Hand-over note, visit to a maker of packing lines

The customer builds lines for dairies, bakeries and growers and sells them through dealers. They want their own floor-standing, four-axis palletizing robot arm with a hand for crates, because stacking by hand limits their lines. They expect 150 a year. It is a middle-priced product.

- **Load:** 120 kg at the tool flange, hand included. The hand takes a row of full, open crates, 800 mm long, with outward rims 400 to 440 mm wide and weighing up to 55 kg. The crates must stay level.
- **Field:** tool axis 1.2 to 2.1 m from the swing axis, lowest point of the hand 0.3 to 1.2 m above the floor. Stations lie up to 160° either way. Rows go down along or across the pallet at each of them.
- **Pace:** 400 rows an hour, two shifts, repeating within ±1 mm.
- **Room:** 1.2 x 1.2 m of floor. A fence stands close behind, so while it works in that field nothing may swing more than 0.75 m behind the swing axis. The whole machine stays under 1.5 t.
- **Surroundings:** damp halls with splashes. Motors, gears, bearings and plugs to IP54.
- **Supply:** 400 V three-phase and air at 6 bar. The control cabinet stands apart.
- **Tool face:** ISO 9409-1, pitch circle 125 mm, as some buyers bring their own hands.
- **Safety:** if current or air fails, neither arm nor crates may drop. Swing and arm need mechanical end stops good for full speed and load.
- **Service:** dealers' fitters change a motor or the cable set on site, and find the zeros again without measuring instruments.

The maker is a machine builder that turns, mills and assembles, and buys its castings. Its gantry mill cannot reach both outer sides of a large casting in one clamping. Its foundry pours iron no thicker than 60 mm.

---

## What a row of crates asks of the arm

I expect the hand to weigh about 55 kg, which leaves 65 kg of the 120 for a row of 55. Masses of links below are estimates too. The hard cases are full load far out, full load at the top of the stack, and an emergency stop at speed.

## Keeping weight off the elbow

| Question | Option | At the brief's limits | Result |
|---|---|---|---|
| Forearm drive | Motor at the shoulder, crank and push rod | Shoulder holds at most 2.7 kN m | Chosen |
| | Motor at the elbow | 80 kg more out there, and the shoulder also holds the forearm's moment: about 4.7 kN m at 2.1 m, against 3.6 rated | Out |
| | Overhead gantry | Must span a 4.2 m circle; no 1.2 m footprint | Out |
| Level hand | Two rod parallelograms | 29 kg, needs no power | Chosen |
| | Motor at the wrist | About 11 kg, but one more drive, and level depends on its brake | Out |
| Swing stop | Fixed, two 125 mm pads | Pads 24° each, tooth 8°, lug 10°: ±147° left | Out |
| | Loose shoe in a channel | ±180° | Chosen |

The upper arm is 1,050 long and the forearm 1,350. With 155° between them, the tool axis reaches 45 + 2,344 + 45 = 2,434 mm. At 2.1 m, with the forearm 15.5° above level, the hand's lowest point rises to 1.39 m.

The push rod stays at least 32° from its crank's line. The levelling rods stay at least 17° from their levers' lines, so no linkage comes to a dead point.

## Torque at each axis

| Axis | Needs | Motor x ratio x 0.8 | Speed |
|---|---|---|---|
| Swing | Turns about 900 kg m² | 28.6 x 142.4 x 0.8 = 3,260 N m; the reducer limits it to 3,100 | 100°/s |
| Upper arm | Holds 2,700 N m | 28.6 x 159 x 0.8 = 3,640 N m | 110°/s |
| Forearm | Holds 1,570 N m | the same | 110°/s |
| Tool turn | Turns about 9 kg m² | 3.18 x 82 x 0.8 = 209 N m | 195°/s |

The reducers' own main bearings carry the links. The swing unit sees about 5 kN m of tilt at full reach; its maker must confirm that.

The 4 : 1 spur stage sits before the swing reducer. Its 0.25 mm of play at radius 120 therefore shrinks 35.6 times, to 0.12 mm at 2.1 m. It also sets the motor 150 mm aside and leaves the centre free for cables.

## A weight on the crank

A block of about 100 kg at 0.52 m gives 510 N m against the forearm. The motor could hold without it, but would stand under a third more torque all day. Its outer radius of 635 puts it 590 behind the swing axis, and its outer corner turns within 645. Iron is limited to 60 mm, so this 150 mm block is cast steel.

## Links that are stiff before they are strong

Beside its hub the upper arm is a box of 184 x 140 with 11 mm walls. The 223 kg at the elbow bend it with 2,190 N x 0.9 m / 335 cm³ = 6 MPa, and a stop at full speed with up to 110 kN x 0.205 m / 335 cm³ = 67 MPa, so stiffness decides. The forearm is aluminium: in iron it would weigh some 56 kg more and add about 580 N m at the shoulder.

The two shoulder reducers face each other in the turret's cheeks. The gantry cannot bore both seats in one clamping, so both are cut from the milled sole and its two dowel holes.

| Pieces | Material | Process |
|---|---|---|
| Drum | Cast iron | Sand cast, milled |
| Swing table, turret, upper arm, crank, push rod, levelling plate | Ductile iron | Sand cast, milled |
| Counterweight | Cast steel | Sand cast, faced |
| Forearm, wrist yoke, gearcase, cover | Aluminium A356 | Sand cast, milled |
| Pivot pins, elbow shaft, sleeves, bearing spacers | 42CrMo4 | Turned, ground |
| Swing gear and pinion | 16MnCr5 | Hobbed, case hardened |
| Cable tube, tool flange, centring ring; stop shoe | C45 | Turned; milled |
| Motor plates, pivot caps | 6061-T6 | Turned |
| Hand plate, wrist floor; hand bars, lever, zero block | 6061-T6 | Routed or milled; sawn, drilled |
| Base plate; panel, covers, motor slide; guard beams | S235 | Flame-cut; laser; sawn tube |
| Levelling rods; end stops | S355 | Sawn tube; laser |
| Fingers | Stainless 304 | Laser, bent |
| Tube bushes | POM | Turned |
| Gasket; finger pads | Foam; NBR | Laser |

At 150 a year patterns pay, and cores give closed boxes in one piece. Casting asks for 1.2° of draft (3° on the counterweight), at least 3 mm of stock on machined faces and rounded inside corners.

Servos, reducers, taper bearings, seals, rod ends, rails, cylinders and the rotary union are bought.

## Turning the hand under the forearm

Only 21 mm lie between the forearm's nose and the yoke's floor, and the wrist motor is 175 long. It stands beside the pivot and drives the reducer by a toothed belt, 2 : 1. A jack screw tightens the belt, and a window in the floor lets a fitter try it.

## Holding the rims

By friction alone, at 1.5 g and a coefficient of 0.4, each jaw would have to press with 55 x 9.81 x 1.5 / (2 x 0.4) = 1,010 N. A cylinder gives 530. So lips go under the rims and the pads only steady them. Shut, the pads stand 396 apart; open, the lips stand 466 apart, 13 clear of each side of a 440 rim. A lever and two tie bars keep the row centred. Spring-applied rod locks hold each jaw with 1,400 N without air or current.

## Stopping 120 kg at full speed

Five urethane blocks stop the arm. The worst takes an estimated 800 J: at 4.7 kN/mm it gives 18 mm of its 47 mm of rubber. On the swing, a lug pushes the shoe until a pad meets the channel's end. At 1.85 kN/mm, 1,750 J squeeze it by 44 of 125 mm.

## Cables through the middle

The lines rise through an 80 mm tube on the swing axis. About 1.2 m lie free between the panel's sockets and the clip above the tube, so half a turn twists them by 150° a metre. Clips and grommets grip them on both sides of each arm joint. A rotary union with slip ring takes air and signals past the tool turn.

## Building and mending it

Drum, swing reducer, table, motor and turret go up in turn. Crank and push rod are joined on the bench and hoisted in together. Each shoulder reducer is then bolted to its link from outside, before its motor plate closes it. Forearm, counterweight, lower levelling rod, levelling plate, wrist, upper rod and hand follow.

The brakes sit in the motors, so a link is hung from a hoist before its motor comes off. Pins of 12 mm through the cheeks zero both arms, and a 6 mm pin zeroes the hand. On the swing two ticks bring the holes in line for a 12 mm pin, which goes down through the table into the drum. The drum's hole is reamed through the table's before the turret goes up, so that the pin enters both. Two cells keep the encoders' counts.

## Check against the brief

- 120 kg at the flange: met by holding torque, 2,700 of 3,640 N m; row of 55 kg: met, 65 by estimate.
- Crate sizes: met, 400 to 440 wide, and 800 long between end stops 810 apart. Level crates: met, by the two parallelograms, whose rods are as long as their arms.
- Field: met, 2,434 mm of reach, and 1.39 m high at 2.1 m; at 1.2 m out and 0.3 m high the arms close to 53°, and 41° is allowed.
- Stations: met, ±180°; rows along or across: met, tool turn ±360°.
- 400 rows an hour: to be tested for swings of 120°, missed for the widest. Two swings of 1.7 s, four lifts of 0.7 and two grips of 0.4 make 7 s of the 9 allowed; stations 320° apart need about 11. The 9 s leave (9 - 3.6) / 2 = 2.7 s a swing, 1 s more than 120° takes and so just enough for 220° at 100°/s, with nothing over if a lift runs longer. The buyer must therefore agree to keep each pallet within 160° of its pick-up point, where 2 x 2.1 + 3.6 = 7.8 s, or the swing must get a faster drive and a stronger stop before release. At the present 200°/s² that drive must reach 176°/s, as 320 / 176 + 176 / 200 = 2.7 s, and the stop must take about three times the energy. The model still has the present swing drive and stop.
- Two shifts: motor heating and the life of reducers and bearings are still to be worked out from the cycle's loads. ±1 mm: to be tested.
- Floor: met, 1,080 x 1,000 of 1,200 x 1,200. Tail: met, within 645 mm of 750. Mass: met, 1,345 kg of 1,500 by estimate.
- IP54: missed at the sockets' backs, to be tested elsewhere. The cable ways themselves are open. Two holes also drain the swing stop's channel into the drum, where the sockets' backs and the battery board stand bare; these need a sealed box, which isn't in the model yet.
- Supply and tool face: met, with 400 V servos, cylinders for 6 bar, and M10 threads on a 125 mm circle.
- Power loss: met for the arm, whose brakes hold 43 x 159 = 6,800 N m against 2,700; the jaws' grip is to be tested.
- End stops: to be tested; the blocks work near 40% squeeze.
- Service: zeros met, with a pin for each axis. Changing a motor or the cable set isn't shown: the swing motor's way out from under the shoulder, and the plugs' through the 68 mm bushes, must be worked out before release. On the swing, ticks alone, read to 0.3 mm, would leave about 2 mm at 2.1 m, and stations would need a touch-up after a motor is changed. The pin's play lets the table shift by at most 0.1 mm at radius 293, which makes 0.7 mm at 2.1 m.
- Cost: not costed; castings, bought parts and hours must be priced at 150 a year to show a middle price.

Two more points stay open. An open finger stands 58 mm outside a 400 rim, so rows go down about 60 apart and three do not fit on 1,200 mm. The buyer must say whether two will do; if not, the hand needs a grip that stays within the rims. And the union, 226 across and 52 high, is slimmer than stock units, so a supplier must still agree to it.

design.py (build123d, millimetres) builds the pieces and their assembly, and ends with product, the parts list, where each made piece names the folder of its shop programs. Its other words: bodies: what moves as one, the first standing still; joins: how the copies of a body hold; joints: a tree, each at 0 in the pose drawn; stops: copies that meet at the end of a range; loops: pins that close a linkage; couples: gears, screws, belts and cables; followers: pushed along until they touch; cables: drawn only; order: each copy with the way it comes from, and how far; show: about six seconds of the product at work; stands: false if it is held, hung or bolted down; mounted: what a wall, door or bench holds; yearly: how many are made in a year; spec: the ratings, loads, sizes and flows of such a product; drives: what moves each axis; tools: tool points with their payload. Part 1 of 5:

FILE: design.py
"""Four-axis palletizing robot, 120 kg, with a parallelogram drive and a crate hand."""

import functools
import math
from collections import namedtuple

from build123d import *


# Upright pieces have z up, from the drum's foot. The links have x along them and z along their pivots, toward the near side.

# A set of holes. face: the plane that they start from, its normal out of the metal; kind: drill, tap, ream, or face for a counterbore alone; sink: (across, deep) of a counterbore.
Holes = namedtuple("Holes", "face spots d depth kind sink pitch", defaults=("drill", None, None))
# A milled round: all is taken off from floor outward (side 1 or -1), d across.
Seat = namedtuple("Seat", "at d floor side")
# A turned piece: steps (d, from, to) of its outside and of its bore, the chamfer on their edges, and the heights of the ends that go in under a seal's lip.
Turned = namedtuple("Turned", "outside inside edge leads", defaults=((), 0.5, ()))
Taper = namedtuple("Taper", "bore d width cone cup land seal")
Gear = namedtuple("Gear", "module teeth low high")
Key = namedtuple("Key", "shaft width height depth reach")
Shoulder = namedtuple("Shoulder", "d length thread thread_length head head_height key")
Bush = namedtuple("Bush", "bore d length flange")
# A diamond pin: its lower half is round; its upper half keeps two lands, so wide and so far under the hole's size.
# The collar between them lies in a recess, (across, deep), where the other piece shuts it in.
Diamond = namedtuple("Diamond", "d length land play recess")
Servo = namedtuple("Servo", "side spigot circle bolt flange body brake encoder key shaft shoulder screw")


def polar(r, angle):
    return (r * math.cos(math.radians(angle)), r * math.sin(math.radians(angle)))


def ring(d, count, start=0):
    return [polar(d / 2, start + 360 * k / count) for k in range(count)]


def grid(xs, ys):
    return [(x, y) for x in xs for y in ys]


def up(z):
    return Plane.XY.offset(z)


def down(z):
    """A face that looks down; its y runs against the piece's."""
    return Plane((0, 0, z), (1, 0, 0), (0, 0, -1))


def turned_over(spots):
    return [(x, -y) for x, y in spots]


# Skeleton
SHOULDER_X, SHOULDER_Z = 45, 790
UPPER_L, FORE_L, CRANK_L = 1050, 1350, 360
LEAN, DIP = 20, 26  # the upper arm from upright, the forearm from level
KICK = 9  # the forearm's tail rises from its line
TOOL_X = 45  # the tool axis ahead of the wrist pivot
YAW = 14
ORIGIN = (0, 0)
TAIL_AT = polar(CRANK_L, 180 - KICK)
BACK_LEVER, FRONT_LEVER = polar(345, 152), polar(235, 43)  # the two levelling parallelograms
LOWER_ROD_Z, UPPER_ROD_Z = 108, 76  # their planes

# Shop standards
STOCK = 3  # on cast faces that are machined
DRAFT = 1.2
SLOPE = math.tan(math.radians(DRAFT))
FIT, LARGE_FIT = 0.03, 0.1  # slip fits, off the shaft; the second for pilots from 80 across
PRESS = 0.06
SEAT_FIT, HOUSING_FIT = 0.02, 0.03  # g5 under a cone, which slides on and is clamped by its faces; N7 round a cup in iron
ALLOY_FITS = {68: 0.06, 110: 0.09}  # round a cup in aluminium, which is warmed to take it: still tight at 80 C
DOWEL_FIT = 0.03  # a press, in a reamed hole
# Of each pair of pins, a round dowel locates and a diamond pin only clocks: it takes up 0.21, 0.13, 0.07, 0.07 and 0.08 each way on the holes' distance
FOOT_DIAMOND, TURRET_DIAMOND, WEIGHT_DIAMOND = Diamond(20, 40, 3.5, 0.08, (26, 3)), Diamond(16, 40, 3, 0.05, (22, 3)), Diamond(16, 40, 3.5, 0.03, (22, 3))
YOKE_DIAMOND, FLOOR_DIAMOND = Diamond(10, 28, 2, 0.03, (15, 2)), Diamond(6, 20, 1, 0.03, (10, 2))
COLLAR_ROOM = (1, 0.2)  # a diamond pin's collar is so much narrower and thinner than its recess
LEAD_IN = 0.8
SEAL_LEAD_ANGLE, SEAL_LEADS = 20, {50: 3.6, 75: 4.3, 90: 4.7}  # DIN 3760: the cone on a seal's land, and what it takes off the diameter
# Every screw is torqued with thread locker. The grease rooms' flat joints, and the threads that open into them, take liquid gasket, which has no thickness here
ON_FLOOR, HANGING = (Align.CENTER, Align.CENTER, Align.MIN), (Align.CENTER, Align.CENTER, Align.MAX)
PITCH = {3: 0.5, 4: 0.7, 5: 0.8, 6: 1, 8: 1.25, 10: 1.5, 12: 1.75, 16: 2, 20: 2.5}
CLEAR = {3: 3.4, 4: 4.5, 5: 5.5, 6: 6.6, 8: 9, 10: 11, 12: 13.5, 16: 17.5, 20: 22}
CAP_HEAD = {3: (5.5, 2.5), 4: (7, 3), 5: (8.5, 4), 6: (10, 5), 8: (13, 6), 10: (16, 8), 12: (18, 10), 16: (24, 14), 20: (30, 17)}  # ISO 4762: across, key
BUTTON_HEAD = {5: (9.5, 2.75, 3), 6: (10.5, 3.3, 4)}  # ISO 7380: across, high, key
GREASE = dict(d=10, kind="tap", pitch=1)  # DIN 71412 nipples and DIN 908 vent plugs, M10 x 1

# Bought bearings, each with the lip seal that closes its bore
BIG_TAPER = Taper(bore=60, d=110, width=23.75, cone=22, cup=19, land=75, seal=10)  # 30212
SMALL_TAPER = Taper(bore=40, d=68, width=19, cone=19, cup=14.5, land=50, seal=8)  # 32008
THROAT_STEP = 10  # the bore between a pair of cups is so much smaller
TUBE_SEAL = (90, 110, 12)
NUT_D, NUT_T, NUT_PITCH, THREAD_L = 58, 11, 1.5, 12  # self-locking slotted nut M40 x 1.5
UNDERCUT_D, UNDERCUT_W, THREAD_UNDER = 37.7, 3, 1  # the thread starts under the last ring
# Urethane blocks of 95 Shore A, bonded to steel plates and held by two sunk screws. The shoulder's give 8.8 kN a mm, the others 4.7
SHOULDER_BUFFER, BUFFER, BUFFER_PLATE, BUFFER_BOLT = (100, 50, 40), (80, 50, 55), 8, 8
OVERRUN = 0.7  # degrees from the end of an axis's range to its buffer
MASTER_D, MASTER_R, MASTER_ANGLE = 12, 209, 51  # reamed through each cheek for a mastering pin

# Bought servos, each with its brake and encoder; keys to DIN 6885
BIG_KEY, SMALL_KEY = Key(35, 10, 8, 5, 20.8), Key(19, 6, 6, 3.5, 12.3)
BIG_SERVO = Servo(side=180, spigot=114.3, circle=200, bolt=12, flange=20, body=148, brake=196, encoder=232, key=BIG_KEY, shaft=58, shoulder=6, screw=10)
WRIST_SERVO = Servo(side=80, spigot=70, circle=90, bolt=6, flange=10, body=115, brake=150, encoder=175, key=SMALL_KEY, shaft=40, shoulder=4, screw=6)
POWER_PLUG, WRIST_PLUG, SIGNAL_PLUG = (30, 14), (23, 9), (16, 9)  # thread and cable; no power plug fits an encoder's socket
SOCKET_H = 14
POWER_D, WRIST_POWER_D, SIGNAL_D, AIR_D, HOSE_D, LEAD_D, REED_D, DRAIN_D = 14, 9, 7, 8, 6, 5, 3, 10
POWER_SOCKET_AT, SIGNAL_SOCKET_AT = (24, -90, 124), (-24, -70, 212)
WRIST_SOCKETS = grid([8], (17, -17))

# Base plate
PLATE_L, PLATE_W, PLATE_T = 1080, 1000, 25
PLATE_CHAMFER = 2  # takes the flame-cut top edge off
PLATE_SEAT, PLATE_SEAT_DEEP = (676, 846), 1  # a ring milled flat under the drum's foot

# Drum
DRUM_D, DRUM_H, DRUM_BORE, DRUM_WALL = 720, 330, 686, 14
FOOT_D, FOOT_T, FOOT_CIRCLE = 840, 25, 785
FOOT_SPOT, FOOT_SPOTS = (120, 1.5), ring(866, 8, 22.5)  # a flat for each washer, cut in from the rim
WELL_D, PEDESTAL_D, PEDESTAL_Z, WELL_FLOOR = 480, 340, 165, 120  # the swing reducer's seat
RIBS, RIB_T, RIB_LOW = 6, 12, 80
PAD_X, PAD_W, PAD_H = 385, 220, 290  # the connector panel's pad
PANEL_FACE = Plane((PAD_X - (160 - FOOT_T) * SLOPE, 0, 160), (0, 1, 0), (1, 0, SLOPE))
PANEL_W, PANEL_H, PANEL_T = 190, 230, 6
GASKET_FREE, GASKET_T, GASKET_STOP_D = 6, 4, 10  # foam, squeezed by a third onto steel stops
WINDOW_W, WINDOW_H = 140, 180
FOOT_BOLTS, FOOT_DOWELS = ring(FOOT_CIRCLE, 8, 22.5), ring(FOOT_CIRCLE, 2, 90)
PANEL_SCREWS = grid((-83, 83), (-103, 0, 103))
SWITCH_X, SWITCH_SIZE = -338, (26, 56, 52)
SWITCH_SCREWS, SWITCH_GLAND_AT = grid([0], (-21, 21)), (-333, 62)
ZERO_AT, ZERO_SIZE = (-80, -328), (40, 20, 18)
SWING_MASTER_AT = (-275, -100)  # a mastering pin goes down through the table into the drum's top, whose hole is reamed through the table's
ZERO_SCREWS = grid((-12, 12), [0])
SWING_DRAIN_AT, DRAIN_PORT = polar(130, 60), dict(d=13.16, kind="tap", pitch=1.337)  # G1/4, under the reducer

# Axis 1's stop: a lug under the table pushes a shoe along a channel in the drum, so that the turret passes 180 degrees both ways before a pad on the shoe meets the channel's end
# The angles are about the swing's axis, from the channel's middle; at the swing's zero the lug lies opposite it
SWING_RANGE, SWING_OVERRUN = 180, 1.5
CHANNEL_R, CHANNEL_W, CHANNEL_FLOOR, CHANNEL_CORNER, CHANNEL_END_WALL = 296, 80, 256, 10.5, 25
STOP_LUG_HALF, STOP_TOOTH_HALF, STOP_RADII, STOP_GAP = 5, 4, (266, 314), 3
STOP_PAD_D, STOP_PAD_L, STOP_PAD_R, STOP_PAD_STUD = 70, 125, 300, (16, 25)  # urethane, 1.85 kN a mm; both its ends lie on that radius
STOP_PAD_ARC = 2 * math.degrees(math.asin(STOP_PAD_L / 2 / STOP_PAD_R))
SHOE_HALF, SHOE_PLAY = 12, 0.1
SHOE_TRAVEL = STOP_LUG_HALF + STOP_TOOTH_HALF + SWING_OVERRUN
CHANNEL = Rot(0, 0, 90) * Pos(0, 0, CHANNEL_FLOOR)

# Connector panel and encoder battery board
SOCKETS_AT, SOCKET_CUT, SOCKET_SCREWS = [(0, -62), (0, -8)], (86, 35), grid((-51.5, 51.5), (-16, 16))  # 16 B rectangular housings
AIR_AT, DRAIN_AT, AIR_THREAD = (54, 55), (54, 29), 16
PANEL_EARTH_AT, DRUM_EARTH_AT = (60, 78), (370, 60)
BOARD_AT, BOARD_W, BOARD_H, BOARD_T, STANDOFF_H = (-14, 54), 100, 62, 1.6, 10
BOARD_SCREWS, BOARD_PLUG_AT = grid((-45, 45), (-26, 26)), (-22, 20)
CELL_ROWS, HOLDER_PEGS = (-19, 1), [(23.25, -6), (-23.25, 6)]  # two AA holders

# Axis 1: hollow cycloidal reducer, size 320, and its spur stage
SWING_RATIO = 35.61
SWING_CASE_D, SWING_FLANGE_D, SWING_CARRIER_D, SWING_PILOT_D = 380, 440, 320, 180
SWING_FLANGE_LOW, SWING_FLANGE_TOP, SWING_H = 95, 130, 147
SWING_INPUT_D, SWING_INPUT_TOP = 110, 163
SWING_BOLTS = [polar(130, 120 * k + a) for k in range(3) for a in (-30, -10, 10, 30)]
SWING_CASE_BOLTS = ring(412, 12, 15)
CARRIER_SINK = 18
GEAR_SCREWS = ring(130, 6)
BACKLASH = 0.25  # outlasts 0.2 on the centre distance, and the hardening
SWING_GEAR, SWING_PINION = Gear(2.5, 96, 0, 28), Gear(2.5, 24, 0, 32)
SWING_MOTOR_X = SWING_GEAR.module * (SWING_GEAR.teeth + SWING_PINION.teeth) / 2
TUBE_LOW, TUBE_L, TUBE_BORE, TUBE_FOOT = 135, 258, 80, (96, 23.5)  # the reducer stands over its foot
TUBE_CORE_D, BUSH_D, BUSH_T, BUSH_L, BUSH_BORE = 84, 94, 5, 40, 68  # a plastic bush in each mouth keeps the harness off the metal

# Swing table
TABLE_D, TABLE_LOW, TABLE_TOP = 640, 350, 385
SKIRT_D, SKIRT_LOW, GEAR_ROOM_TOP = SWING_FLANGE_D, PEDESTAL_Z + SWING_FLANGE_TOP, 362
TABLE_SINK = 14
CAM_X, CAM_SIZE, CAM_SCREWS = -325, (100, 50, 30), grid([32], (-13, 13))
CLAMP_Z, CLAMP_BORE, CLAMP_SCREWS = 411, 40, grid([-46], (-92, -68))  # the clip that grips the harness over the tube

# Turret
CHEEK_L, CHEEK_IN, CHEEK_OUT, TURRET_TOP = 420, 126, 242, 1005  # the cheeks at their feet
CHEEK_WALL, SEAT_RING_D, SEAT_RING_IN = 14, 350, 182
SOLE_T, SOLE_X, SOLE_W, SOLE_D = 22, (-246, 295), 580, 634
RIB_X, RIB_W = 296, 28  # down each cheek's front
BACK_WALL_T, BACK_WALL_TOP = 20, 580
EAR_X, EAR_CORE_IN, EAR_OUT, EAR_LOW = -304, 60, 178, 755
EAR_PAD_D, EAR_PAD_H = 50, 2  # a milled pad on its inner face, for the rod's spacer
LIFTING_EYE, LIFTING_BOSS_D, LIFTING_BOSS_H = 20, 56, 44  # threads for four DIN 580 eye bolts, 860 kg each with slanted slings, which lift the whole robot
SIDE_BOLTS, END_BOLTS = grid((-125, -40, 45, 125), (-266, 266)), grid((-230, 272), (-28, 28))
TURRET_BOLTS, TURRET_WASHER = SIDE_BOLTS + END_BOLTS, (17, 30, 3)
SOLE_FLAT_D, SOLE_FLAT_OUT = 110, 12.5  # the washers lie on flats that a disc cuts in from the sole's edge
TURRET_DOWELS = [(-212, 0), (272, 0)]
POST_X, POST_IN, BRACKET_IN = (244, 310), 66, 74  # inside the near cheek: the post that stops the upper arm forward, and the bracket that stops it backward
WALL_CLIP_AT = (-150, -10)  # on the back wall
ENTRY_Z, ENTRY_FACE, ENTRY_CABLES = 560, 236, (9, -11)  # the port under each motor, which its plugs pass; where its two cables lie
CHEEK_WINDOW_Z, CHEEK_WINDOW_D = 510, 110

# Axes 2 and 3: cycloidal reducers, size 500
ARM_RATIO = 159
OUTPUT_Z = 110  # their output faces
ARM_CASE_D, ARM_FLANGE_D, ARM_CARRIER_D, ARM_PILOT_D = 284, 325, 236, 140
ARM_REDUCER_L, ARM_FLANGE_T, ARM_RECESS_D, ARM_RECESS = 125, 25, 240, 12
CASE_BOLTS = ring(304, 16, 11.25)
CARRIER_BOLTS = [polar(98, 120 * k + a) for k in range(3) for a in (-24, 0, 24)]
MOTOR_PLATE_D, MOTOR_PLATE_T, MOTOR_PLATE_SCREWS = 274, 25, ring(257, 8, 22.5)
MOTOR_PLATE_PORTS = [(0, 104), (104, 0)]
OUTLET_AT, OUTLET_D, OUTLET_DEEP = polar(98, 180), 8, 17  # grease goes in at the motor plate, through the reducer, and out through the hub
O_RING_GROOVE = (235.4, 4.15, -7.5)  # root, width, lower flank, for a cord of 3
INPUT_L = 105

# Lofted links: rows of (x, y from, y to, half width, corner radius)
UPPER_ROWS = [(0, -116, 104, 68, 20), (150, -134, 50, 70, 20), (300, -158, 24, 71, 20), (450, -164, 22, 73, 20), (600, -156, 24, 78, 20), (750, -134, 24, 85, 20), (900, -100, 36, 89, 20), (UPPER_L, -64, 64, 90, 20)]
UPPER_WALL, HUB_D, HUB_FAR = 11, 256, -73
FORK_D, FORK_IN, FORK_OUT, FORK_ROOT = 152, 61, 95, 795
FORK_RELIEF, FORK_RELIEF_ANGLES = 51, (-50, -29)  # the upper rod passes the near cheek here with the forearm right down
ROD_RELIEF_Z, HUB_FLAT, FORK_FLAT = 85, 117, 52  # steps that let the lower rod pass while a buffer gives
FOLD_RELIEF = (34, 62)  # the fork's root is bevelled so that the forearm's belly passes while a buffer gives: its angle, and how far from the elbow
UPPER_PORTS, UPPER_PORT_Y = (370, 740), 33
ARM_EYE_X, ARM_EYE, ARM_EYE_BOSS = 480, 12, (40, 28)  # a thread for an eye bolt in its back, by which it hangs at the mastering angle
LUG_X, LUG_Y, LUG_Z, LUG_IN = (155, 260), 54, (-73, 126), 60  # the pad on the upper arm's back, which ends in a lug on the near side
STOP_X, STOP_Z, FOLD_STOP_AT, ARM_CLIP_Z = 205, 101, (220, -48), 42  # on it: the buffers that meet turret and crank, and the harness's clip
SHOULDER_RANGE, FOREARM_RANGE, FOLDED, OPENED = (0, 135), (-15.5, 120), 41, 155  # the upper arm above level, the forearm below it; the least and the greatest angle between the arms
# As the arms open, a buffer on a horn of the crank meets a wedge on the upper arm's far side
OPEN_STOP_R, OPEN_STOP_ANGLE, WEDGE_L, WEDGE_FOOT, WEDGE_POCKET_D = 170, -45, 90, -45, 42
ARM_MASTER, CRANK_MASTER = 45, 141  # the links' angles from level at which the mastering pins go in
FORE_ROWS = [(-356, 12, 100, 53, 14), (-180, -42, 104, 54, 16), (-5, -68, 100, 54, 18), (165, -56, 101, 54, 18), (335, -60, 108, 54, 18), (505, -68, 116, 54, 18),
             (675, -76, 122, 53, 18), (845, -79, 123, 52, 18), (1015, -77, 115, 51, 18), (1185, -68, 100, 49, 18), (FORE_L, -47, 49, 47, 16)]
FORE_WALL, ELBOW_D, ELBOW_HALF = 11, 156, 58
FORE_FLATS = (-78.5, 140)  # for the vises
NOSE_D, NOSE_HALF = 112, 52
TAIL_D, TAIL_IN, TAIL_OUT = 108, 38, 58
FORE_PORTS, FORE_PORT_Z = [(250, 22), (1140, 18)], -58  # on the far side
HATCH_X, HATCH_Y, HATCH_L, HATCH_W = 580, 128, 200, 76
HATCH_SCREWS = grid((-90, 0, 90), (-28, 28))
PORT_D, PORT_BORE, PORT_SCREWS, COVER_T = 96, 60, ring(78, 4, 45), 3
GROMMET_D, BUNDLE_D, PAIR_D, BUNDLE_PITCH = 50, 21, 18, 8.4  # the four lines to wrist and hand lie in a square, and part into pairs at the wrist
PUSH_ROWS = [(0, -36, 36, 24, 12), (150, -29, 29, 18, 12), (300, -30, 30, 17, 12), (450, -32, 32, 17, 12), (600, -32, 32, 17, 12), (750, -30, 30, 17, 12), (900, -29, 29, 18, 12), (UPPER_L, -36, 36, 24, 12)]
EYE_D, EYE_HALF, EYE_FLATS = 106, 35, 102  # the flats are for the vises

# Crank and counterweight
CRANK_NEAR, CRANK_HUB_D, CRANK_END, CRANK_W, CRANK_BOSS_D, CRANK_BOSS_Z = -76, 250, 538, 180, 100, -39
WEIGHT_T, WEIGHT_R, WEIGHT_IN, WEIGHT_ARC, WEIGHT_BACK = 150, 635, 410, (-16, 27), (-150, 275)
WEIGHT_BOLTS = grid((448, 506), (-55, 55))
WEIGHT_DOWELS, WEIGHT_EYE_AT, WEIGHT_EYE = grid((448, 506), [0]), (517, -168, -182), 16  # it hangs by an eye bolt over its middle, the crank level, and goes onto a dowel and a diamond pin
CRANK_CORE_D, FOLD_BOSS, FOLD_BOSS_Z = 100, (84, 36), -27  # the boss that meets the upper arm's buffer as the arms fold
CRANK_BUFFER_AT, HORN_TIP = (215, -98), 40  # on its lower edge, the buffer that meets the turret with the forearm raised: along the edge, and across

# Pivots
CAP_D, CAP_H, CAP_SCREWS = 100, 20, ring(84, 6, 30)
PIN_FLANGE_D, PIN_FLANGE_T, PIN_SCREWS = 84, 8, ring(68, 4, 45)
SHAFT_FLANGE_D, SHAFT_FLANGE_T, SHAFT_SCREWS = 110, 10, ring(94, 6)
SLEEVE_L, COLLAR_L = 35, 11  # the collar brings the crank pin's nut out of the push rod's eye, where a socket takes it
SPACER_END, SPACER_PLAY = 4, 1  # between its ends a spacer fills the eye's throat but for this, so that it stays in line for the pin and the grease still passes
EYE_CONE, NOSE_CONE, ELBOW_CONE = 25, 42, 45.75  # the cones' backs from each eye's middle

# Levelling linkage
LEVEL_HUB_D, LEVEL_NECK_D, LEVEL_IN, LEVEL_OUT, LEVEL_CONES = 140, 104, 98, 160, (108, 158)
LEVEL_WEB = (131, 151)
BALL_BORE, BALL_W, BALL_D, ROD_THREAD, ROD_PITCH = 25, 31, 42.86, 24, 2  # ISO 12240-4 rod end, M24 x 2
ROD_EYE_D, ROD_EYE_W, ROD_END_L, ROD_END_THREAD_L = 60, 22, 94, 57
ROD_GAP, ROD_NUT_T, ROD_TAP = 55, 12, 48
SPACER_T, ROD_BOSS_T, WASHER_D, WASHER_T = 10, 28, 42, 7
LOWER_ROD_TUBE, UPPER_ROD_TUBE = (40, 10), (30, 4)  # across and wall

# Wrist: z is from its pivot's height, x and y from the tool axis
YOKE_FOOT, YOKE_FLOOR, YOKE_IN, YOKE_OUT, YOKE_SPLIT, LUG_T = -100, -80, 55, 75, 99, 28
WEB_TIP, WEB_T = (168, 100), 30  # carries the near cheek on up behind the lug
FLOOR_RAMP = ((-28, YOKE_FLOOR + STOCK), (-60, -93))  # the floor falls away under the raised forearm
FOOT_STOCK = 2 * STOCK  # with the draft
YOKE_SEAT = 69  # for the pin's flange
YOKE_SCREWS, YOKE_DOWELS, YOKE_WASHER = grid((-55, 5, 65), (-34, 34)), grid((-25, 35), [0]), (10.5, 25, 4)  # the washers lie on spot faces
GEARCASE_R, GEARCASE_LOW, GEARCASE_ROOF, FLOOR_T = 126, -164, -126, 15
# A toothed belt HTD 5M, 15 wide and 550 long, on aluminium pulleys
BELT_PITCH, BELT_W, BELT_TEETH, BELT_CENTRES, BELT_Z = 5, 15, 110, 160.72, -146
BELT_LAND, BELT_BACK, BELT_TOOTH = 0.57, 1.17, [(0.58, 1.94), (1.07, 1.61), (1.44, 0.97), (1.8, 0)]  # from the pitch line; half a tooth
MOTOR_TEETH, REDUCER_TEETH, PULLEY_W = 30, 60, 20
WRIST_MOTOR_ANGLE, WRIST_MOTOR_Z, BELT_ROOM = -107, -104, (111.5, 45)
WRIST_MOTOR_AT = polar(BELT_CENTRES, WRIST_MOTOR_ANGLE)
# The motor's plate slides in, so that its plain pulley drops into the slack belt; a jack screw through the gearcase's wall then draws it out
SLIDE_X, SLIDE_Y, SLIDE_T, SLIDE_R, SLIDE_SLOT, SLIDE_SCREWS = (-54, 54), (-50, 42), 8, 14, 5.8, grid((-47, 47), (-22, 22))
SLIDE_IN, SLIDE_OUT, JACK_SCREW, JACK_SEAT_Y = 6, 3, 4, -222
TOWER_X, TOWER_Y, TOWER_TOP, TOWER_R, TOWER_WALL = (-119, 15), (-225, -101), 150, 14, 5
TOWER_SCREWS = [(-107, -213), (3, -213), (-107, -113)]
FLOOR_SCREWS, FLOOR_DOWELS = ([polar(119, a) for a in angles] for angles in ((-50, 5, 55, 100, 140, 180), (-12, 160)))
WRIST_RATIO = 41
WRIST_CASE_D, WRIST_FLANGE_D, WRIST_PILOT_D, WRIST_CARRIER_D, WRIST_REDUCER_L, WRIST_FLANGE_T = 140, 180, 130, 120, 59, 16
WRIST_CASE_SCREWS, WRIST_CARRIER_SCREWS = ring(160, 8, 22.5), ring(100, 6, 15)
WRIST_PORTS = (135, 45)  # the reducer's own grease inlet and outlet, in its flange; the belt runs dry
BELT_WINDOW_R, BELT_WINDOW, BELT_COVER, BELT_COVER_SCREWS = 157, (76, 62), (94, 92), grid((-30, 30), (-39, 39))  # under the motor's pulley: the belt is led on and tried through it
CLIP_AT, MOTOR_CLIP_AT = (178, 72), (-20, 112)  # the hand's lines on the yoke's web, from the wrist pivot; the motor's on the gearcase
TOOL_MASTER_D, TOOL_MASTER = 6, (74, 75)  # a mastering pin goes up through hand and flange into the floor: radius and angle
# Rotary union and slip ring round the reducer, for the hand's air and signals; z is from the tool flange's face
UNION_D, UNION_Z, UNION_SLEEVE_D, UNION_OUTLETS, UNION_SET_SCREWS = 226, (2, 20, 54), 182, (60, -60), (0, 120, 240)
UNION_INLETS, UNION_INLET_Z, UNION_ARM_AT = grid([133], (-46, -68)), (48, 72), (45, -122)
# Tool flange to ISO 9409-1-125: M10 on a circle of 125, a centring recess of 80 H7, and one pin hole of 10 H7
FLANGE_D, FLANGE_T, FLANGE_BORE, FLANGE_CIRCLE, FLANGE_RECESS = 160, 22, 63, 125, (80, 8)
FLANGE_PIN, *FLANGE_THREADS = ring(FLANGE_CIRCLE, 12)
FLANGE_Z = GEARCASE_LOW - FLOOR_T - WRIST_REDUCER_L - FLANGE_T

# Hand: z is from the tool flange, y runs along the row of crates
HAND_T, HAND_L, HAND_ARM_W, RAIL_Y = 20, 640, 90, 170
HAND_SCREWS = [polar(FLANGE_CIRCLE / 2, a) for a in (60, 90, 120, 240, 270, 300)]
RING_DEEP, RING_BORE = 6, 60  # a ring centres it in the flange's recess, and one dowel clocks it
RAIL_X, RAIL_L, RAIL_H, CARRIAGE_H = 245, 150, 17.5, 30  # size 20 profile rail
RAIL_SCREWS, CARRIAGE_SCREWS = grid((-60, 0, 60), [0]), grid((-18, 18), (-16, 16))
JAW_X, JAW_STROKE, JAW_TOP, JAW_SIZE = 228, 50, -110, (40, 810, 60)
HANGER_SIZE, HANGER_SCREWS = (60, 90, 60), grid([0], (-33, 33))
# It takes a row of crates 800 long, with rims 400 to 440 wide: the pads press the rims, the lips lie under them, and the end stops close the row
# Shut, the pads are 396 apart and the lips 366. Open, a finger stands 58 outside a rim of 400, so rows are set down 60 apart
FINGERS_Y, FINGER_W, FINGER_T, FINGER_H, FINGER_R, FINGER_LIP = (-280, 0, 280), 130, 5, 180, 5, 25
FINGER_SCREWS, FINGER_PAD = grid((-30, 30), [-25]), (40, 5)
END_STOP_T, END_STOP_LOW, END_STOP_REACH, END_STOP_SCREWS = 10, -190, 58, grid([0], (-14, -46))
CYLINDER_X, CYLINDER_Z, CYLINDER_SCREWS = JAW_X + JAW_SIZE[0] / 2 - 30, -80, grid((-19, 19), (-19, 19))  # ISO 15552, bore 40
BRACKET_SIZE, BRACKET_SCREWS = (20, 70, 88), grid([0], (-22, 22))
BLOCK_SIZE, BLOCK_SCREWS = (25, 40, 110), grid([0], (-14, -46))
# A lever and two tie bars make each jaw mirror the other, so that the row stays centred
LEVER_Y, LEVER_ARM, LEVER_SIZE, LEVER_TOP, TIE_SIZE = 170, 65, (160, 28, 25), -72.5, (280, 25, 10)
LEVER_ANGLE = math.degrees(math.asin(JAW_STROKE / 2 / LEVER_ARM))
TIE_RUN = Vector(polar(LEVER_ARM, -90 - LEVER_ANGLE)) - Vector(JAW_X, -LEVER_ARM)  # from a jaw's pin to the lever's
TIE_PIN, LEVER_PIN = Shoulder(10, 12, 8, 13, 16, 7, 5), Shoulder(16, 60, 12, 18, 24, 10, 8)  # ISO 7379; half of the lever's is sunk in a bore of the end arm, which takes its moment
TIE_BUSH, LEVER_BUSH = Bush(TIE_PIN.d, 12, 10, 18), Bush(LEVER_PIN.d, 18, 12, 24)
ARM_Y, ARM_SIZE, ARM_SCREWS = 225, (60, 280, 50), grid((-16, 16), (-120, -35))
END_Y, BAR_SIZE, BEAM_SIZE, BEAM_WALL, BEAM_SCREWS = 335, (380, 60, 20), (370, 60, 60), 5, grid((-16, 16), [0])
SENSOR_X, SENSOR_SIZE, SENSOR_SCREWS = -100, (150, 36, 40), grid((-62, 62), [0])
VALVE_AT, VALVE_SIZE, VALVE_SCREWS = (180, 0), (60, 130, 40), [(-20, -57), (20, 57)]
VALVE_PORTS = (36, 22, 8)  # on each side of the middle: two outlets for a cylinder and one for its rod lock
VALVE_ENDS_X, HAND_PLUG_D, HAND_PLUG_L = 5, 12, 40  # the air comes in at one end, and the cable, by an M12 plug, at the other


# Features that many pieces share

def disc(d, low, high, at=ORIGIN):
    return Solid.make_cylinder(d / 2, high - low, Plane((*at, low)))


def block(xs, ys, zs):
    return Solid.make_box(xs[1] - xs[0], ys[1] - ys[0], zs[1] - zs[0], Plane((xs[0], ys[0], zs[0])))


def spun(points):
    """The solid that the outline (r, z) sweeps about z."""
    return Solid.revolve(Face(Wire.make_polygon([(r, 0, z) for r, z in points])), 360, Axis.Z)


def barrel(d, low, high, parting=0, at=ORIGIN):
    """A cast boss along z, d across at the parting and drafted away from it."""
    flank = [(d / 2 - abs(z - parting) * SLOPE, z) for z in sorted({low, min(max(parting, low), high), high})]
    return Pos(*at) * spun([(0, low), *flank, (0, high)])


def between_flats(y0, y1):
    """All that lies between two faces along x, which lean in from the parting."""
    lean = 200 * SLOPE
    return Solid.extrude(Face(Wire.make_polygon([(-2000, y, z) for y, z in ((y1, 0), (y1 - lean, 200), (y0 + lean, 200), (y0, 0), (y0 + lean, -200), (y1 - lean, -200))])), (4000, 0, 0))


def around(*circles):
    """The face inside a band that is laid round circles (x, y, r), listed anticlockwise."""
    pairs = list(zip(circles, circles[1:] + circles[:1]))
    ways = [math.degrees(math.atan2(v - y, u - x) - math.acos((r - s) / math.hypot(u - x, v - y))) for (x, y, r), (u, v, s) in pairs]
    on = lambda circle, angle: Vector(circle[:2]) + Vector(polar(circle[2], angle))
    edges = []
    for k, (here, there) in enumerate(pairs):
        come, go = ways[k - 1], ways[k]
        edges.append(Edge.make_three_point_arc(on(here, come), on(here, come + (go - come) % 360 / 2), on(here, go)))
        edges.append(Edge.make_line(on(here, go), on(there, go)))
    return Face(Wire(edges))


def rounded(xs, ys, r):
    return around((xs[0] + r, ys[0] + r, r), (xs[1] - r, ys[0] + r, r), (xs[1] - r, ys[1] - r, r), (xs[0] + r, ys[1] - r, r))


def link_section(x, y0, y1, half, r):
    """A box section with round corners, whose front and back lean in from the parting."""
    lean = half * SLOPE * 1.3
    face = Face(Wire.make_polygon([(x, y1, 0), (x, y1 - lean, half), (x, y0 + lean, half), (x, y0, 0), (x, y0 + lean, -half), (x, y1 - lean, -half)]))
    return face.fillet_2d(r, [v for v in face.vertices() if abs(v.Z) > 1]).outer_wire()


def link_body(rows, wall=0):
    return Solid.make_loft([link_section(x, y0 + wall, y1 - wall, half - wall, r - wall) for x, y0, y1, half, r in rows])


def blend(form, r, where=lambda at: True):
    """Fillets the inside corners of a casting's form."""
    normals = {edge: [] for edge in form.edges() if where(edge @ 0.5)}
    for face in form.faces():
        for edge in normals.keys() & face.edges():
            normals[edge].append(face.normal_at(edge @ 0.5))
    fillet([edge for edge, (a, *b) in normals.items() if b and a.get_angle(b[0]) > 25 and form.part.is_inside(edge @ 0.5 + (a - b[0]).normalized() * 0.3)], r)


def seal_lead(d):
    """How far the cone on a seal's land goes in, and along."""
    inward = SEAL_LEADS[round(d)] / 2
    return inward, inward / math.tan(math.radians(SEAL_LEAD_ANGLE))


def steps_outline(steps, edge, bore=False, leads=()):
    """The points (r, z) along a row of steps, upward, with a chamfer or a seal's cone on each edge that stands out."""
    way, points = -1 if bore else 1, []
    for k, (d, low, high) in enumerate(steps):
        r = d / 2
        for z, onward, j in ((low, 1, k - 1), (high, -1, k + 1)):
            if d and (way * (r - steps[j][0] / 2) if 0 <= j < len(steps) else math.inf) > edge:
                inward, along = seal_lead(d) if z in leads else (edge, edge)
                points += [(r - way * inward, z), (r, z + onward * along)][::onward]
            else:
                points.append((r, z))
    return points


def lathe_section(piece):
    low, high = piece.outside[0][1], piece.outside[-1][2]
    inner = steps_outline(piece.inside or [(0, low, high)], piece.edge, bore=True)
    return Face(Wire.make_polygon([(r, 0, z) for r, z in steps_outline(piece.outside, piece.edge, leads=piece.leads) + inner[::-1]]))


def hole_sizes(holes):
    """The pitch of a tapped hole, and the size and depth of the drill that comes first."""
    if holes.kind == "tap":
        pitch = holes.pitch or PITCH[holes.d]
        return pitch, round(holes.d - pitch + 0.01, 1), holes.depth + 3 * pitch
    return (None, round(holes.d) - (0.5 if holes.d > 13 else 0.2), holes.depth) if holes.kind == "ream" else (None, holes.d, holes.depth)


def drill(*sets):
    """Cuts sets of holes, with their counterbores and drill points, into the piece that is being built."""
    tools = []
    for holes in sets:
        _, core, deep = hole_sizes(holes)
        mouth = [(holes.sink[0] / 2, 0), (holes.sink[0] / 2, -holes.sink[1]), (holes.d / 2, -holes.sink[1])] if holes.sink else [(holes.d / 2, 0)]
        end = [(core / 2, -holes.depth)] * (core < holes.d) + [(core / 2, -deep)] * (deep > holes.depth)
        tool = spun([(0, 0), *mouth, (holes.d / 2, -holes.depth), *end, (0, -deep - 0.3 * core)])
        tools += [holes.face.location * Pos(*spot) * tool for spot in holes.spots]
    add(tools, mode=Mode.SUBTRACT)


def mill(*seats):
    """Cuts round faces and bores into the piece that is being built."""
    for seat in seats:
        add(disc(seat.d, *sorted((seat.floor, seat.floor + seat.side * 300)), seat.at), mode=Mode.SUBTRACT)


def lead_in(*mouths):
    """Chamfers the mouths of bores, each given with the height of the face that it opens in."""
    for seat, z in mouths:
        r = seat.d / 2
        add(Pos(*seat.at) * spun([(0, z + seat.side), (r + LEAD_IN + 1, z + seat.side), (r - 1, z - seat.side * (LEAD_IN + 1)), (0, z - seat.side * (LEAD_IN + 1))]), mode=Mode.SUBTRACT)


def eye_seats(at, across, half, cone, taper, fit=HOUSING_FIT):
    """An eye for two taper roller bearings, back to back on a shoulder: both faces, both cup seats and the bore between them."""
    return dict(faces=[Seat(at, across + 6, side * half, side) for side in (1, -1)],
                cups=[Seat(at, taper.d - fit, side * (cone - taper.width), side) for side in (1, -1)],
                throat=Seat(at, taper.d - THROAT_STEP, taper.width - cone - 1, 1), cored=taper.d - THROAT_STEP - 2 * STOCK, half=half)


def mill_eye(eye):
    mill(*eye["faces"], *eye["cups"], eye["throat"])
    lead_in(*((cup, face.floor) for cup, face in zip(eye["cups"], eye["faces"])))


def rim_face(r, angle, z=0, at=ORIGIN):
    """A plane on a round rim, looking outward."""
    x, y = polar(r, angle)
    return Plane((at[0] + x, at[1] + y, z), (0, 0, 1), (*polar(1, angle), 0))


def grease_way(face, d, depth):
    """The thread for a nipple or a plug, and the passage that goes on from it."""
    return [Holes(face, [ORIGIN], depth=10, **GREASE), Holes(face, [ORIGIN], d, depth)]


def gear_face(gear):
    """Involute teeth of 20 degrees, the first on +x."""
    pitch_r = gear.module * gear.teeth / 2
    base, root, tip = pitch_r * math.cos(math.radians(20)), pitch_r - 1.25 * gear.module, pitch_r + gear.module
    involute = lambda r: math.tan(math.acos(base / r)) - math.acos(base / r)
    half = lambda r: math.degrees((math.pi * gear.module - BACKLASH) / 4 / pitch_r + involute(pitch_r) - involute(max(r, base)))
    edges, step, low = [], 360 / gear.teeth, max(root, base)
    for k in range(gear.teeth):
        flank = lambda side, *radii: [polar(r, k * step + side * half(r)) for r in radii]
        edges += [Edge.make_three_point_arc(*flank(side, low, pitch_r, tip)) for side in (-1, 1)]
        edges += [Edge.make_line(*flank(side, root, low)) for side in (-1, 1) if low > root]
        edges.append(Edge.make_three_point_arc(*flank(-1, tip), polar(tip, k * step), *flank(1, tip)))
        edges.append(Edge.make_three_point_arc(*flank(1, root), polar(root, (k + 0.5) * step), polar(root, (k + 1) * step - half(root))))
    return Face(Wire(edges))


def tip_d(gear):
    return gear.module * (gear.teeth + 2)


def cut_teeth(gear):
    blank = Face(Wire.make_circle(tip_d(gear) / 2 + 5), [gear_face(gear).outer_wire()])
    extrude(Pos(0, 0, gear.low) * blank, gear.high - gear.low, dir=(0, 0, 1), mode=Mode.SUBTRACT)


def cut_keyway(key):
    add(block((0, key.reach), (-key.width / 2, key.width / 2), (-200, 200)), mode=Mode.SUBTRACT)


def rod_pin_holes(face, spot):
    """The reamed seat of a levelling pin, spot-faced at both ends. face: where its spacer bears, looking at the rod."""
    back = Plane(face.origin - face.z_dir * ROD_BOSS_T, face.x_dir, -face.z_dir)
    return [Holes(face.offset(6), [spot], BALL_BORE, ROD_BOSS_T + 10, "ream", (46, 6)), Holes(back.offset(25), turned_over([spot]), 10, 26, "face", (46, 25))]


def servo_bolts(servo, at=ORIGIN):
    return [(at[0] + x, at[1] + y) for x, y in ring(servo.circle, 4, 45)]


def moved(spots, at):
    return [(x + at[0], y + at[1]) for x, y in spots]


def buffer_screws(size):
    return grid((15 - size[0] / 2, size[0] / 2 - 15), [0])


def buffer_holes(seat, size):
    return Holes(seat, buffer_screws(size), BUFFER_BOLT, 20, "tap")


def eye_bolt_holes(face, spots, thread, sunk):
    """Threads for DIN 580 eye bolts, each with a spot face for the collar."""
    return Holes(face, spots, thread, sunk + 1.5 * thread + 6, "tap", (2 * thread + 4, sunk))


def pin_holes(face, spots, diamond, depth):
    """The holes that a round dowel and its diamond pin are pressed into."""
    return [Holes(face, [spot], diamond.d - DOWEL_FIT, depth, "ream", recess) for spot, recess in zip(spots, (None, diamond.recess))]


# Base

BASE_PLATE_ANCHORS = grid((-490, 0, 490), (-450, 450))  # for M24 anchors
FOOT_PIN_HOLES = pin_holes(up(0), FOOT_DOWELS, FOOT_DIAMOND, PLATE_T + 2)
BASE_PLATE_HOLES = [Holes(up(0), FOOT_BOLTS, 20, PLATE_T + 6, "tap"), *FOOT_PIN_HOLES, Holes(up(PLATE_SEAT_DEEP), BASE_PLATE_ANCHORS, 25, PLATE_T + 2)]


def make_base_plate():
    with BuildPart() as plate:
        with BuildSketch(up(PLATE_SEAT_DEEP)):
            RectangleRounded(PLATE_L, PLATE_W, 20)
        extrude(amount=-PLATE_T)
        chamfer(plate.edges().group_by(Axis.Z)[-1], PLATE_CHAMFER)
        with BuildSketch():
            Circle(PLATE_SEAT[1] / 2)
            Circle(PLATE_SEAT[0] / 2, mode=Mode.SUBTRACT)
        extrude(amount=PLATE_SEAT_DEEP, mode=Mode.SUBTRACT)
        drill(*BASE_PLATE_HOLES)
    return plate.part


DRUM_SEATS = dict(foot=Seat(ORIGIN, FOOT_D + 20, 0, -1), pedestal=Seat(ORIGIN, PEDESTAL_D + 10, PEDESTAL_Z, 1),
                  pilot=Seat(ORIGIN, SWING_PILOT_D, PEDESTAL_Z - 7, 1), tube=Seat(ORIGIN, TUBE_FOOT[0], TUBE_LOW, 1))
DRUM_VENTS = [polar(CHANNEL_R, angle) for angle in (55, 125, 235, 305)]  # under the table, for the screws that hold it on the gantry; two drain the stop's channel
DRUM_HOLES = [
    Holes(up(FOOT_T), FOOT_BOLTS, CLEAR[20], FOOT_T + 5),
    Holes(down(0), FOOT_DOWELS, 20, FOOT_T + 2, "ream"),
    Holes(down(WELL_FLOOR), turned_over([SWING_DRAIN_AT]), depth=12, **DRAIN_PORT), Holes(up(PEDESTAL_Z), [SWING_DRAIN_AT], DRAIN_D, PEDESTAL_Z - WELL_FLOOR - 10),
    Holes(up(PEDESTAL_Z), SWING_BOLTS, 16, PEDESTAL_Z - WELL_FLOOR + 5, "tap"),
    Holes(PANEL_FACE, PANEL_SCREWS, 6, 14, "tap"),
    Holes(up(PAD_H), [DRUM_EARTH_AT], 6, 17, "tap"),
    Holes(up(DRUM_H), moved(SWITCH_SCREWS, (SWITCH_X, 0)) + moved(ZERO_SCREWS, ZERO_AT), 5, 10, "tap"),
    Holes(up(DRUM_H), [SWITCH_GLAND_AT], 12, 28, "tap", pitch=1.5),  # for the switch's lead
    Holes(up(DRUM_H), [SWING_MASTER_AT], MASTER_D, 22, "ream"),
]
DRUM_VENT_HOLES = [Holes(up(CHANNEL_FLOOR + STOCK), DRUM_VENTS[:2], 6.6, DRUM_WALL + 2 * STOCK), Holes(up(DRUM_H), DRUM_VENTS[2:], 6.6, 22)]
STOP_PAD_SEATS = [Plane((*polar(STOP_PAD_R, side * SHOE_HALF), STOP_PAD_D / 2 + 1), (0, 0, 1), (*polar(1, side * (90 + SHOE_HALF + STOP_PAD_ARC / 2)), 0)) for side in (1, -1)]


def sector(radii, half):
    """A piece of a ring about +x, with radial flanks."""
    with BuildSketch() as outline:
        Circle(radii[1])
        Circle(radii[0], mode=Mode.SUBTRACT)
        Polygon(ORIGIN, polar(2 * radii[1], -half), polar(2 * radii[1], half), align=None, mode=Mode.INTERSECT)
    return outline.face()


def stop_track(width, beyond, turn, corner):
    """A piece of the channel's ring about +x. Its ends lie square to the pads, beyond their seats, with the shoe turned each way."""
    ends = [[tuple((Rot(0, 0, side * turn) * seat.location * Pos(0, across, beyond)).position)[:2] for across in (-width, width)] for side, seat in zip((1, -1), STOP_PAD_SEATS)]
    with BuildSketch() as outline:
        Circle(CHANNEL_R + width / 2)
        Circle(CHANNEL_R - width / 2, mode=Mode.SUBTRACT)
        Polygon(*ends[1][::-1], (3 * CHANNEL_R, 0), *ends[0][::-1], ORIGIN, align=None, mode=Mode.INTERSECT)
        fillet(outline.vertices(), corner)
    return outline.face()


def stop_channel(grown=0):
    return CHANNEL * stop_track(CHANNEL_W + 2 * grown, STOP_PAD_L + grown, SHOE_TRAVEL, max(CHANNEL_CORNER + grown, CHANNEL_CORNER))


def drum_form():
    r, top_r = DRUM_D / 2, DRUM_D / 2 - (DRUM_H - FOOT_T) * SLOPE
    with BuildPart() as form:
        with BuildSketch(Plane.XZ) as section:
            Polygon((0, -STOCK), (FOOT_D / 2, -STOCK), (FOOT_D / 2 - 0.7, FOOT_T), (r, FOOT_T), (top_r, DRUM_H), (WELL_D / 2, DRUM_H), (WELL_D / 2 - 6, PEDESTAL_Z - 8),
                    (PEDESTAL_D / 2, PEDESTAL_Z - 8), (PEDESTAL_D / 2 - 1, PEDESTAL_Z + STOCK), (0, PEDESTAL_Z + STOCK), align=None)
            fillet([v for v in section.vertices() if v.X > PEDESTAL_D / 2 + 1 and v.Y > 0], 4)
        revolve(axis=Axis.Z)
        with BuildPart() as pad:
            extrude(Pos(0, 0, FOOT_T - 5) * rounded((280, PAD_X + 5 * SLOPE), (-PAD_W / 2, PAD_W / 2), 10), PAD_H - FOOT_T + 5, taper=DRAFT)
            fillet(pad.edges().group_by(Axis.Z)[-1], 4)
        blend(form, 4)
        extrude(Pos(0, 0, STOCK) * stop_channel(-STOCK - 0.8), DRUM_H - CHANNEL_FLOOR - STOCK, dir=(0, 0, 1), taper=-DRAFT, mode=Mode.SUBTRACT)
    return form.part


def drum_core():
    r, well_r = DRUM_BORE / 2, WELL_D / 2 + DRUM_WALL
    with BuildPart() as core:
        with BuildSketch(Plane.XZ) as section:
            Polygon((0, -60), (r, -60), (r, DRUM_H - 16), (well_r, DRUM_H - 16), (well_r - 6, WELL_FLOOR), (0, WELL_FLOOR), align=None)
            fillet([v for v in section.vertices() if v.X > 0 and v.Y > RIB_LOW], 8)
        revolve(axis=Axis.Z)
        with BuildSketch(up(RIB_LOW)):
            with PolarLocations(280, RIBS, 30):
                Rectangle(230, RIB_T)
        extrude(amount=DRUM_H, mode=Mode.SUBTRACT)
        extrude(Pos(0, 0, -DRUM_WALL) * stop_channel(CHANNEL_END_WALL), DRUM_H, dir=(0, 0, 1), mode=Mode.SUBTRACT)
        with BuildSketch(PANEL_FACE.offset(-70)):
            RectangleRounded(WINDOW_W, WINDOW_H, 12)
        extrude(amount=75)
        add(disc(TUBE_CORE_D, 0, PEDESTAL_Z + 40))
    return core.part


def make_drum():
    with BuildPart() as drum:
        add(drum_form())
        add(drum_core(), mode=Mode.SUBTRACT)
        mill(*DRUM_SEATS.values())
        lead_in((DRUM_SEATS["pilot"], PEDESTAL_Z), (DRUM_SEATS["tube"], DRUM_SEATS["pilot"].floor))
        extrude(stop_channel(), DRUM_H, dir=(0, 0, 1), mode=Mode.SUBTRACT)
        with BuildSketch(up(FOOT_T - FOOT_SPOT[1])):
            with Locations(*FOOT_SPOTS):
                Circle(FOOT_SPOT[0] / 2)
        extrude(amount=10, mode=Mode.SUBTRACT)
        drill(*DRUM_HOLES, *DRUM_VENT_HOLES)
    return drum.part

SHOE_H, SHOE_TOP = DRUM_H - CHANNEL_FLOOR, TABLE_LOW - STOP_GAP - CHANNEL_FLOOR
SHOE_HOLES = [Holes(seat, [ORIGIN], STOP_PAD_STUD[0], STOP_PAD_STUD[1] + 4, "tap") for seat in STOP_PAD_SEATS]


def shoe_outline():
    return stop_track(CHANNEL_W - 2 * SHOE_PLAY, 0, 0, 3)


def make_stop_shoe():
    """The lug pushes its tooth, and stands over its tail, which keeps it from tipping."""
    with BuildPart() as shoe:
        extrude(shoe_outline(), SHOE_H, dir=(0, 0, 1))
        extrude(sector(STOP_RADII, STOP_TOOTH_HALF), SHOE_TOP, dir=(0, 0, 1))
        drill(*SHOE_HOLES)
    return shoe.part


PANEL_HOLES = [Holes(up(PANEL_T), [spot for at in SOCKETS_AT for spot in moved(SOCKET_SCREWS, at)], 4, PANEL_T + 2, "tap"),
               Holes(up(PANEL_T), moved(BOARD_SCREWS, BOARD_AT), 3, PANEL_T + 2, "tap"), Holes(up(PANEL_T), [AIR_AT, DRAIN_AT], AIR_THREAD, PANEL_T + 3, "tap", pitch=1),
               Holes(up(PANEL_T), [PANEL_EARTH_AT], 6, PANEL_T + 3, "tap")]


def panel_outline():
    with BuildSketch() as outline:
        RectangleRounded(PANEL_W, PANEL_H, 8)
        with Locations(*PANEL_SCREWS):
            Circle(CLEAR[6] / 2, mode=Mode.SUBTRACT)
        with Locations(*SOCKETS_AT):
            RectangleRounded(*SOCKET_CUT, 2, mode=Mode.SUBTRACT)
    return outline.sketch


def make_connector_panel():
    with BuildPart() as panel:
        extrude(panel_outline(), PANEL_T)
        drill(*PANEL_HOLES)
    return panel.part


def make_panel_gasket():
    with BuildPart() as gasket:
        with BuildSketch():
            RectangleRounded(PANEL_W, PANEL_H, 8)
            RectangleRounded(WINDOW_W, WINDOW_H, 12, mode=Mode.SUBTRACT)
            with Locations(*PANEL_SCREWS):
                Circle(GASKET_STOP_D / 2, mode=Mode.SUBTRACT)
        extrude(amount=GASKET_FREE)
    return gasket.part


def make_battery_board():
    with BuildPart() as board:
        with BuildSketch():
            Rectangle(BOARD_W, BOARD_H)
            with Locations(*BOARD_SCREWS):
                Circle(1.6, mode=Mode.SUBTRACT)
            with Locations(*(spot for y in CELL_ROWS for spot in moved(HOLDER_PEGS, (0, y)))):
                Circle(1.3, mode=Mode.SUBTRACT)
        extrude(amount=BOARD_T)
    return board.part


ZERO_HOLES = [Holes(up(ZERO_SIZE[2]), ZERO_SCREWS, CLEAR[5], ZERO_SIZE[2] + 1, sink=(10, 6))]
TICK_W, TICK_DEEP = 2, 0.5


def make_zero_block():
    with BuildPart() as mark:
        Box(*ZERO_SIZE, align=ON_FLOOR)
        with Locations((0, 0, ZERO_SIZE[2])):
            Box(TICK_W, 2 * ZERO_SIZE[1], 2 * TICK_DEEP, mode=Mode.SUBTRACT)  # the swing's zero tick
        drill(*ZERO_HOLES)
    return mark.part


# Axis 1

CABLE_TUBE = Turned([(TUBE_FOOT[0] + PRESS, 0, TUBE_FOOT[1]), (TUBE_SEAL[0], TUBE_FOOT[1], TUBE_L)], [(TUBE_BORE, 0, TUBE_L)], 1, [TUBE_L])
TUBE_BUSH = Turned([(BUSH_D, -BUSH_T, 0), (TUBE_BORE + 0.1, 0, BUSH_L)], [(BUSH_BORE, -BUSH_T, BUSH_L)], 2)
SWING_GEAR_BLANK = Turned([(tip_d(SWING_GEAR), 0, SWING_GEAR.high)], [(SWING_INPUT_D, 0, SWING_GEAR.high)])
SWING_GEAR_HOLES = [Holes(up(SWING_GEAR.high), GEAR_SCREWS, CLEAR[8], SWING_GEAR.high + 1, sink=(15, 10))]
PINION_L = BIG_SERVO.shaft - BIG_SERVO.shoulder + 1
SWING_PINION_BLANK = Turned([(tip_d(SWING_PINION), 0, SWING_PINION.high), (52, SWING_PINION.high, PINION_L)], [(BIG_KEY.shaft, 0, PINION_L)])
END_WASHER = Turned([(WASHER_D, 0, WASHER_T)], [(CLEAR[10], 0, WASHER_T)])
COUNTERSINK_D = 22.4  # for an ISO 10642 M10 head


def make_cable_tube():
    with BuildPart() as tube:
        revolve(lathe_section(CABLE_TUBE))
    return tube.part


def make_tube_bush():
    with BuildPart() as bush:
        revolve(lathe_section(TUBE_BUSH))
    return bush.part


def make_swing_gear():
    with BuildPart() as gear:
        revolve(lathe_section(SWING_GEAR_BLANK))
        drill(*SWING_GEAR_HOLES)
        cut_teeth(SWING_GEAR)
    return gear.part


def make_swing_pinion():
    with BuildPart() as pinion:
        revolve(lathe_section(SWING_PINION_BLANK))
        cut_keyway(BIG_KEY)
        cut_teeth(SWING_PINION)
    return pinion.part


def make_end_washer():
    with BuildPart() as washer:
        revolve(lathe_section(END_WASHER))
        add(spun([(0, 0), (COUNTERSINK_D / 2, 0), (0, COUNTERSINK_D / 2)]), mode=Mode.SUBTRACT)
    return washer.part


SWING_MOTOR_AT = (SWING_MOTOR_X, 0)
TABLE_PORTS = grid([-100], (-75, 75))  # grease in and vent; the old grease leaves under the reducer, by a hose to the panel
TABLE_CORES = [(ORIGIN, 98), (SWING_MOTOR_AT, 106)]  # the second lets the motor come forward from under the hub as it is lifted out
TABLE_TICK = [(ZERO_AT[0], y) for y in (-316, -296)]  # in line with the zero block's
TABLE_SEATS = dict(top=Seat(ORIGIN, TABLE_D + 20, TABLE_TOP, 1), skirt=Seat(ORIGIN, SKIRT_D + 10, SKIRT_LOW, -1), case=Seat(ORIGIN, SWING_CASE_D, SKIRT_LOW + 20, -1),
                   seal=Seat(ORIGIN, TUBE_SEAL[1], TABLE_TOP - TUBE_SEAL[2] - 0.5, 1), motor=Seat(SWING_MOTOR_AT, BIG_SERVO.spigot, TABLE_TOP - 5, 1))
TABLE_PIN_HOLES = pin_holes(up(TABLE_TOP), TURRET_DOWELS, TURRET_DIAMOND, 22)
TABLE_HOLES = [
    Holes(up(TABLE_TOP), SWING_CASE_BOLTS, CLEAR[12], TABLE_TOP - SKIRT_LOW + 2, sink=(20, TABLE_SINK)),
    Holes(up(TABLE_TOP), TURRET_BOLTS, 16, TABLE_TOP - TABLE_LOW + 5, "tap"),
    *TABLE_PIN_HOLES,
    *(Holes(up(TABLE_TOP), [spot], 12, 23 if spot[0] > SWING_MOTOR_X else 27, "tap") for spot in servo_bolts(BIG_SERVO, SWING_MOTOR_AT)),
    Holes(up(TABLE_TOP), moved(CAM_SCREWS, (CAM_X, 0)), 8, 18, "tap"),
    Holes(up(TABLE_TOP), TABLE_PORTS, depth=26, **GREASE),
    Holes(up(TABLE_TOP), CLAMP_SCREWS, 6, 13, "tap"),
    Holes(up(TABLE_TOP), [SWING_MASTER_AT], MASTER_D, TABLE_TOP - TABLE_LOW + 2, "ream"),
]


def table_form():
    room_r = SWING_CASE_D / 2 - STOCK
    with BuildPart() as form:
        with BuildSketch(Plane.XZ) as section:
            Polygon((0, GEAR_ROOM_TOP), (room_r - 1.6, GEAR_ROOM_TOP), (room_r, SKIRT_LOW - STOCK), (SKIRT_D / 2 - 1.5, SKIRT_LOW - STOCK), (SKIRT_D / 2, TABLE_LOW),
                    (TABLE_D / 2 - 1, TABLE_LOW), (TABLE_D / 2, TABLE_TOP + STOCK), (0, TABLE_TOP + STOCK), align=None)
            fillet([v for v in section.vertices() if v.X > 0 and SKIRT_LOW < v.Y < TABLE_TOP], 3)
        revolve(axis=Axis.Z)
        with BuildSketch(up(TABLE_LOW)) as lug:
            add(Rot(0, 0, -90) * sector(STOP_RADII, STOP_LUG_HALF))
            fillet(lug.vertices(), 3)
        extrude(amount=DRUM_H + STOP_GAP - TABLE_LOW, taper=DRAFT)
        blend(form, 2, lambda at: math.hypot(at.X, at.Y) > STOP_RADII[0] - 1)
    return form.part


def table_cores():
    return [disc(d, GEAR_ROOM_TOP - (30 if at == ORIGIN else 2), TABLE_TOP + 40, at) for at, d in TABLE_CORES]


def make_swing_table():
    with BuildPart() as table:
        add(table_form())
        add(table_cores(), mode=Mode.SUBTRACT)
        mill(*TABLE_SEATS.values())
        lead_in((TABLE_SEATS["case"], SKIRT_LOW), (TABLE_SEATS["seal"], TABLE_TOP), (TABLE_SEATS["motor"], TABLE_TOP))
        drill(*TABLE_HOLES)
        with BuildSketch(up(TABLE_TOP)):
            add(around(*((*end, TICK_W / 2) for end in TABLE_TICK)))
        extrude(amount=-TICK_DEEP, mode=Mode.SUBTRACT)
    return table.part


CAM_HOLES = [Holes(up(CAM_SIZE[2]), CAM_SCREWS, CLEAR[8], CAM_SIZE[2] + 1, sink=(15, 9))]


def make_swing_cam():
    with BuildPart() as cam:
        Box(*CAM_SIZE, align=ON_FLOOR)
        drill(*CAM_HOLES)
    return cam.part


def clip_tail(bore):
    """From a P-clip's screw to the middle of its loop: along its tail, and off the face that it lies on."""
    return bore / 2 + 9, bore / 2 + 2.5


# An angle on the table holds the harness's clip over the tube; x is along its upright
ANGLE_T, ANGLE_X, ANGLE_FOOT_X, ANGLE_FOOT, ANGLE_TOP, ANGLE_ARM = 4, (-102, -12), -58, 35, 40, 25
ANGLE_PLACE = Plane((-clip_tail(CLAMP_BORE)[1] - ANGLE_T, 0, TABLE_TOP), (0, 1, 0), (1, 0, 0))
ANGLE_THREAD = Holes(up(ANGLE_T), [(-clip_tail(CLAMP_BORE)[0], CLAMP_Z - TABLE_TOP)], 6, ANGLE_T + 3, "tap")


def angle_upright(low):
    with BuildSketch() as upright:
        left, right = ANGLE_X
        Polygon((left, low), (ANGLE_FOOT_X, low), (ANGLE_FOOT_X, ANGLE_TOP - ANGLE_ARM), (right, ANGLE_TOP - ANGLE_ARM), (right, ANGLE_TOP), (left, ANGLE_TOP), align=None)
        fillet(upright.vertices().filter_by_position(Axis.Y, ANGLE_TOP - ANGLE_ARM, ANGLE_TOP), 2.5)
    return upright.sketch
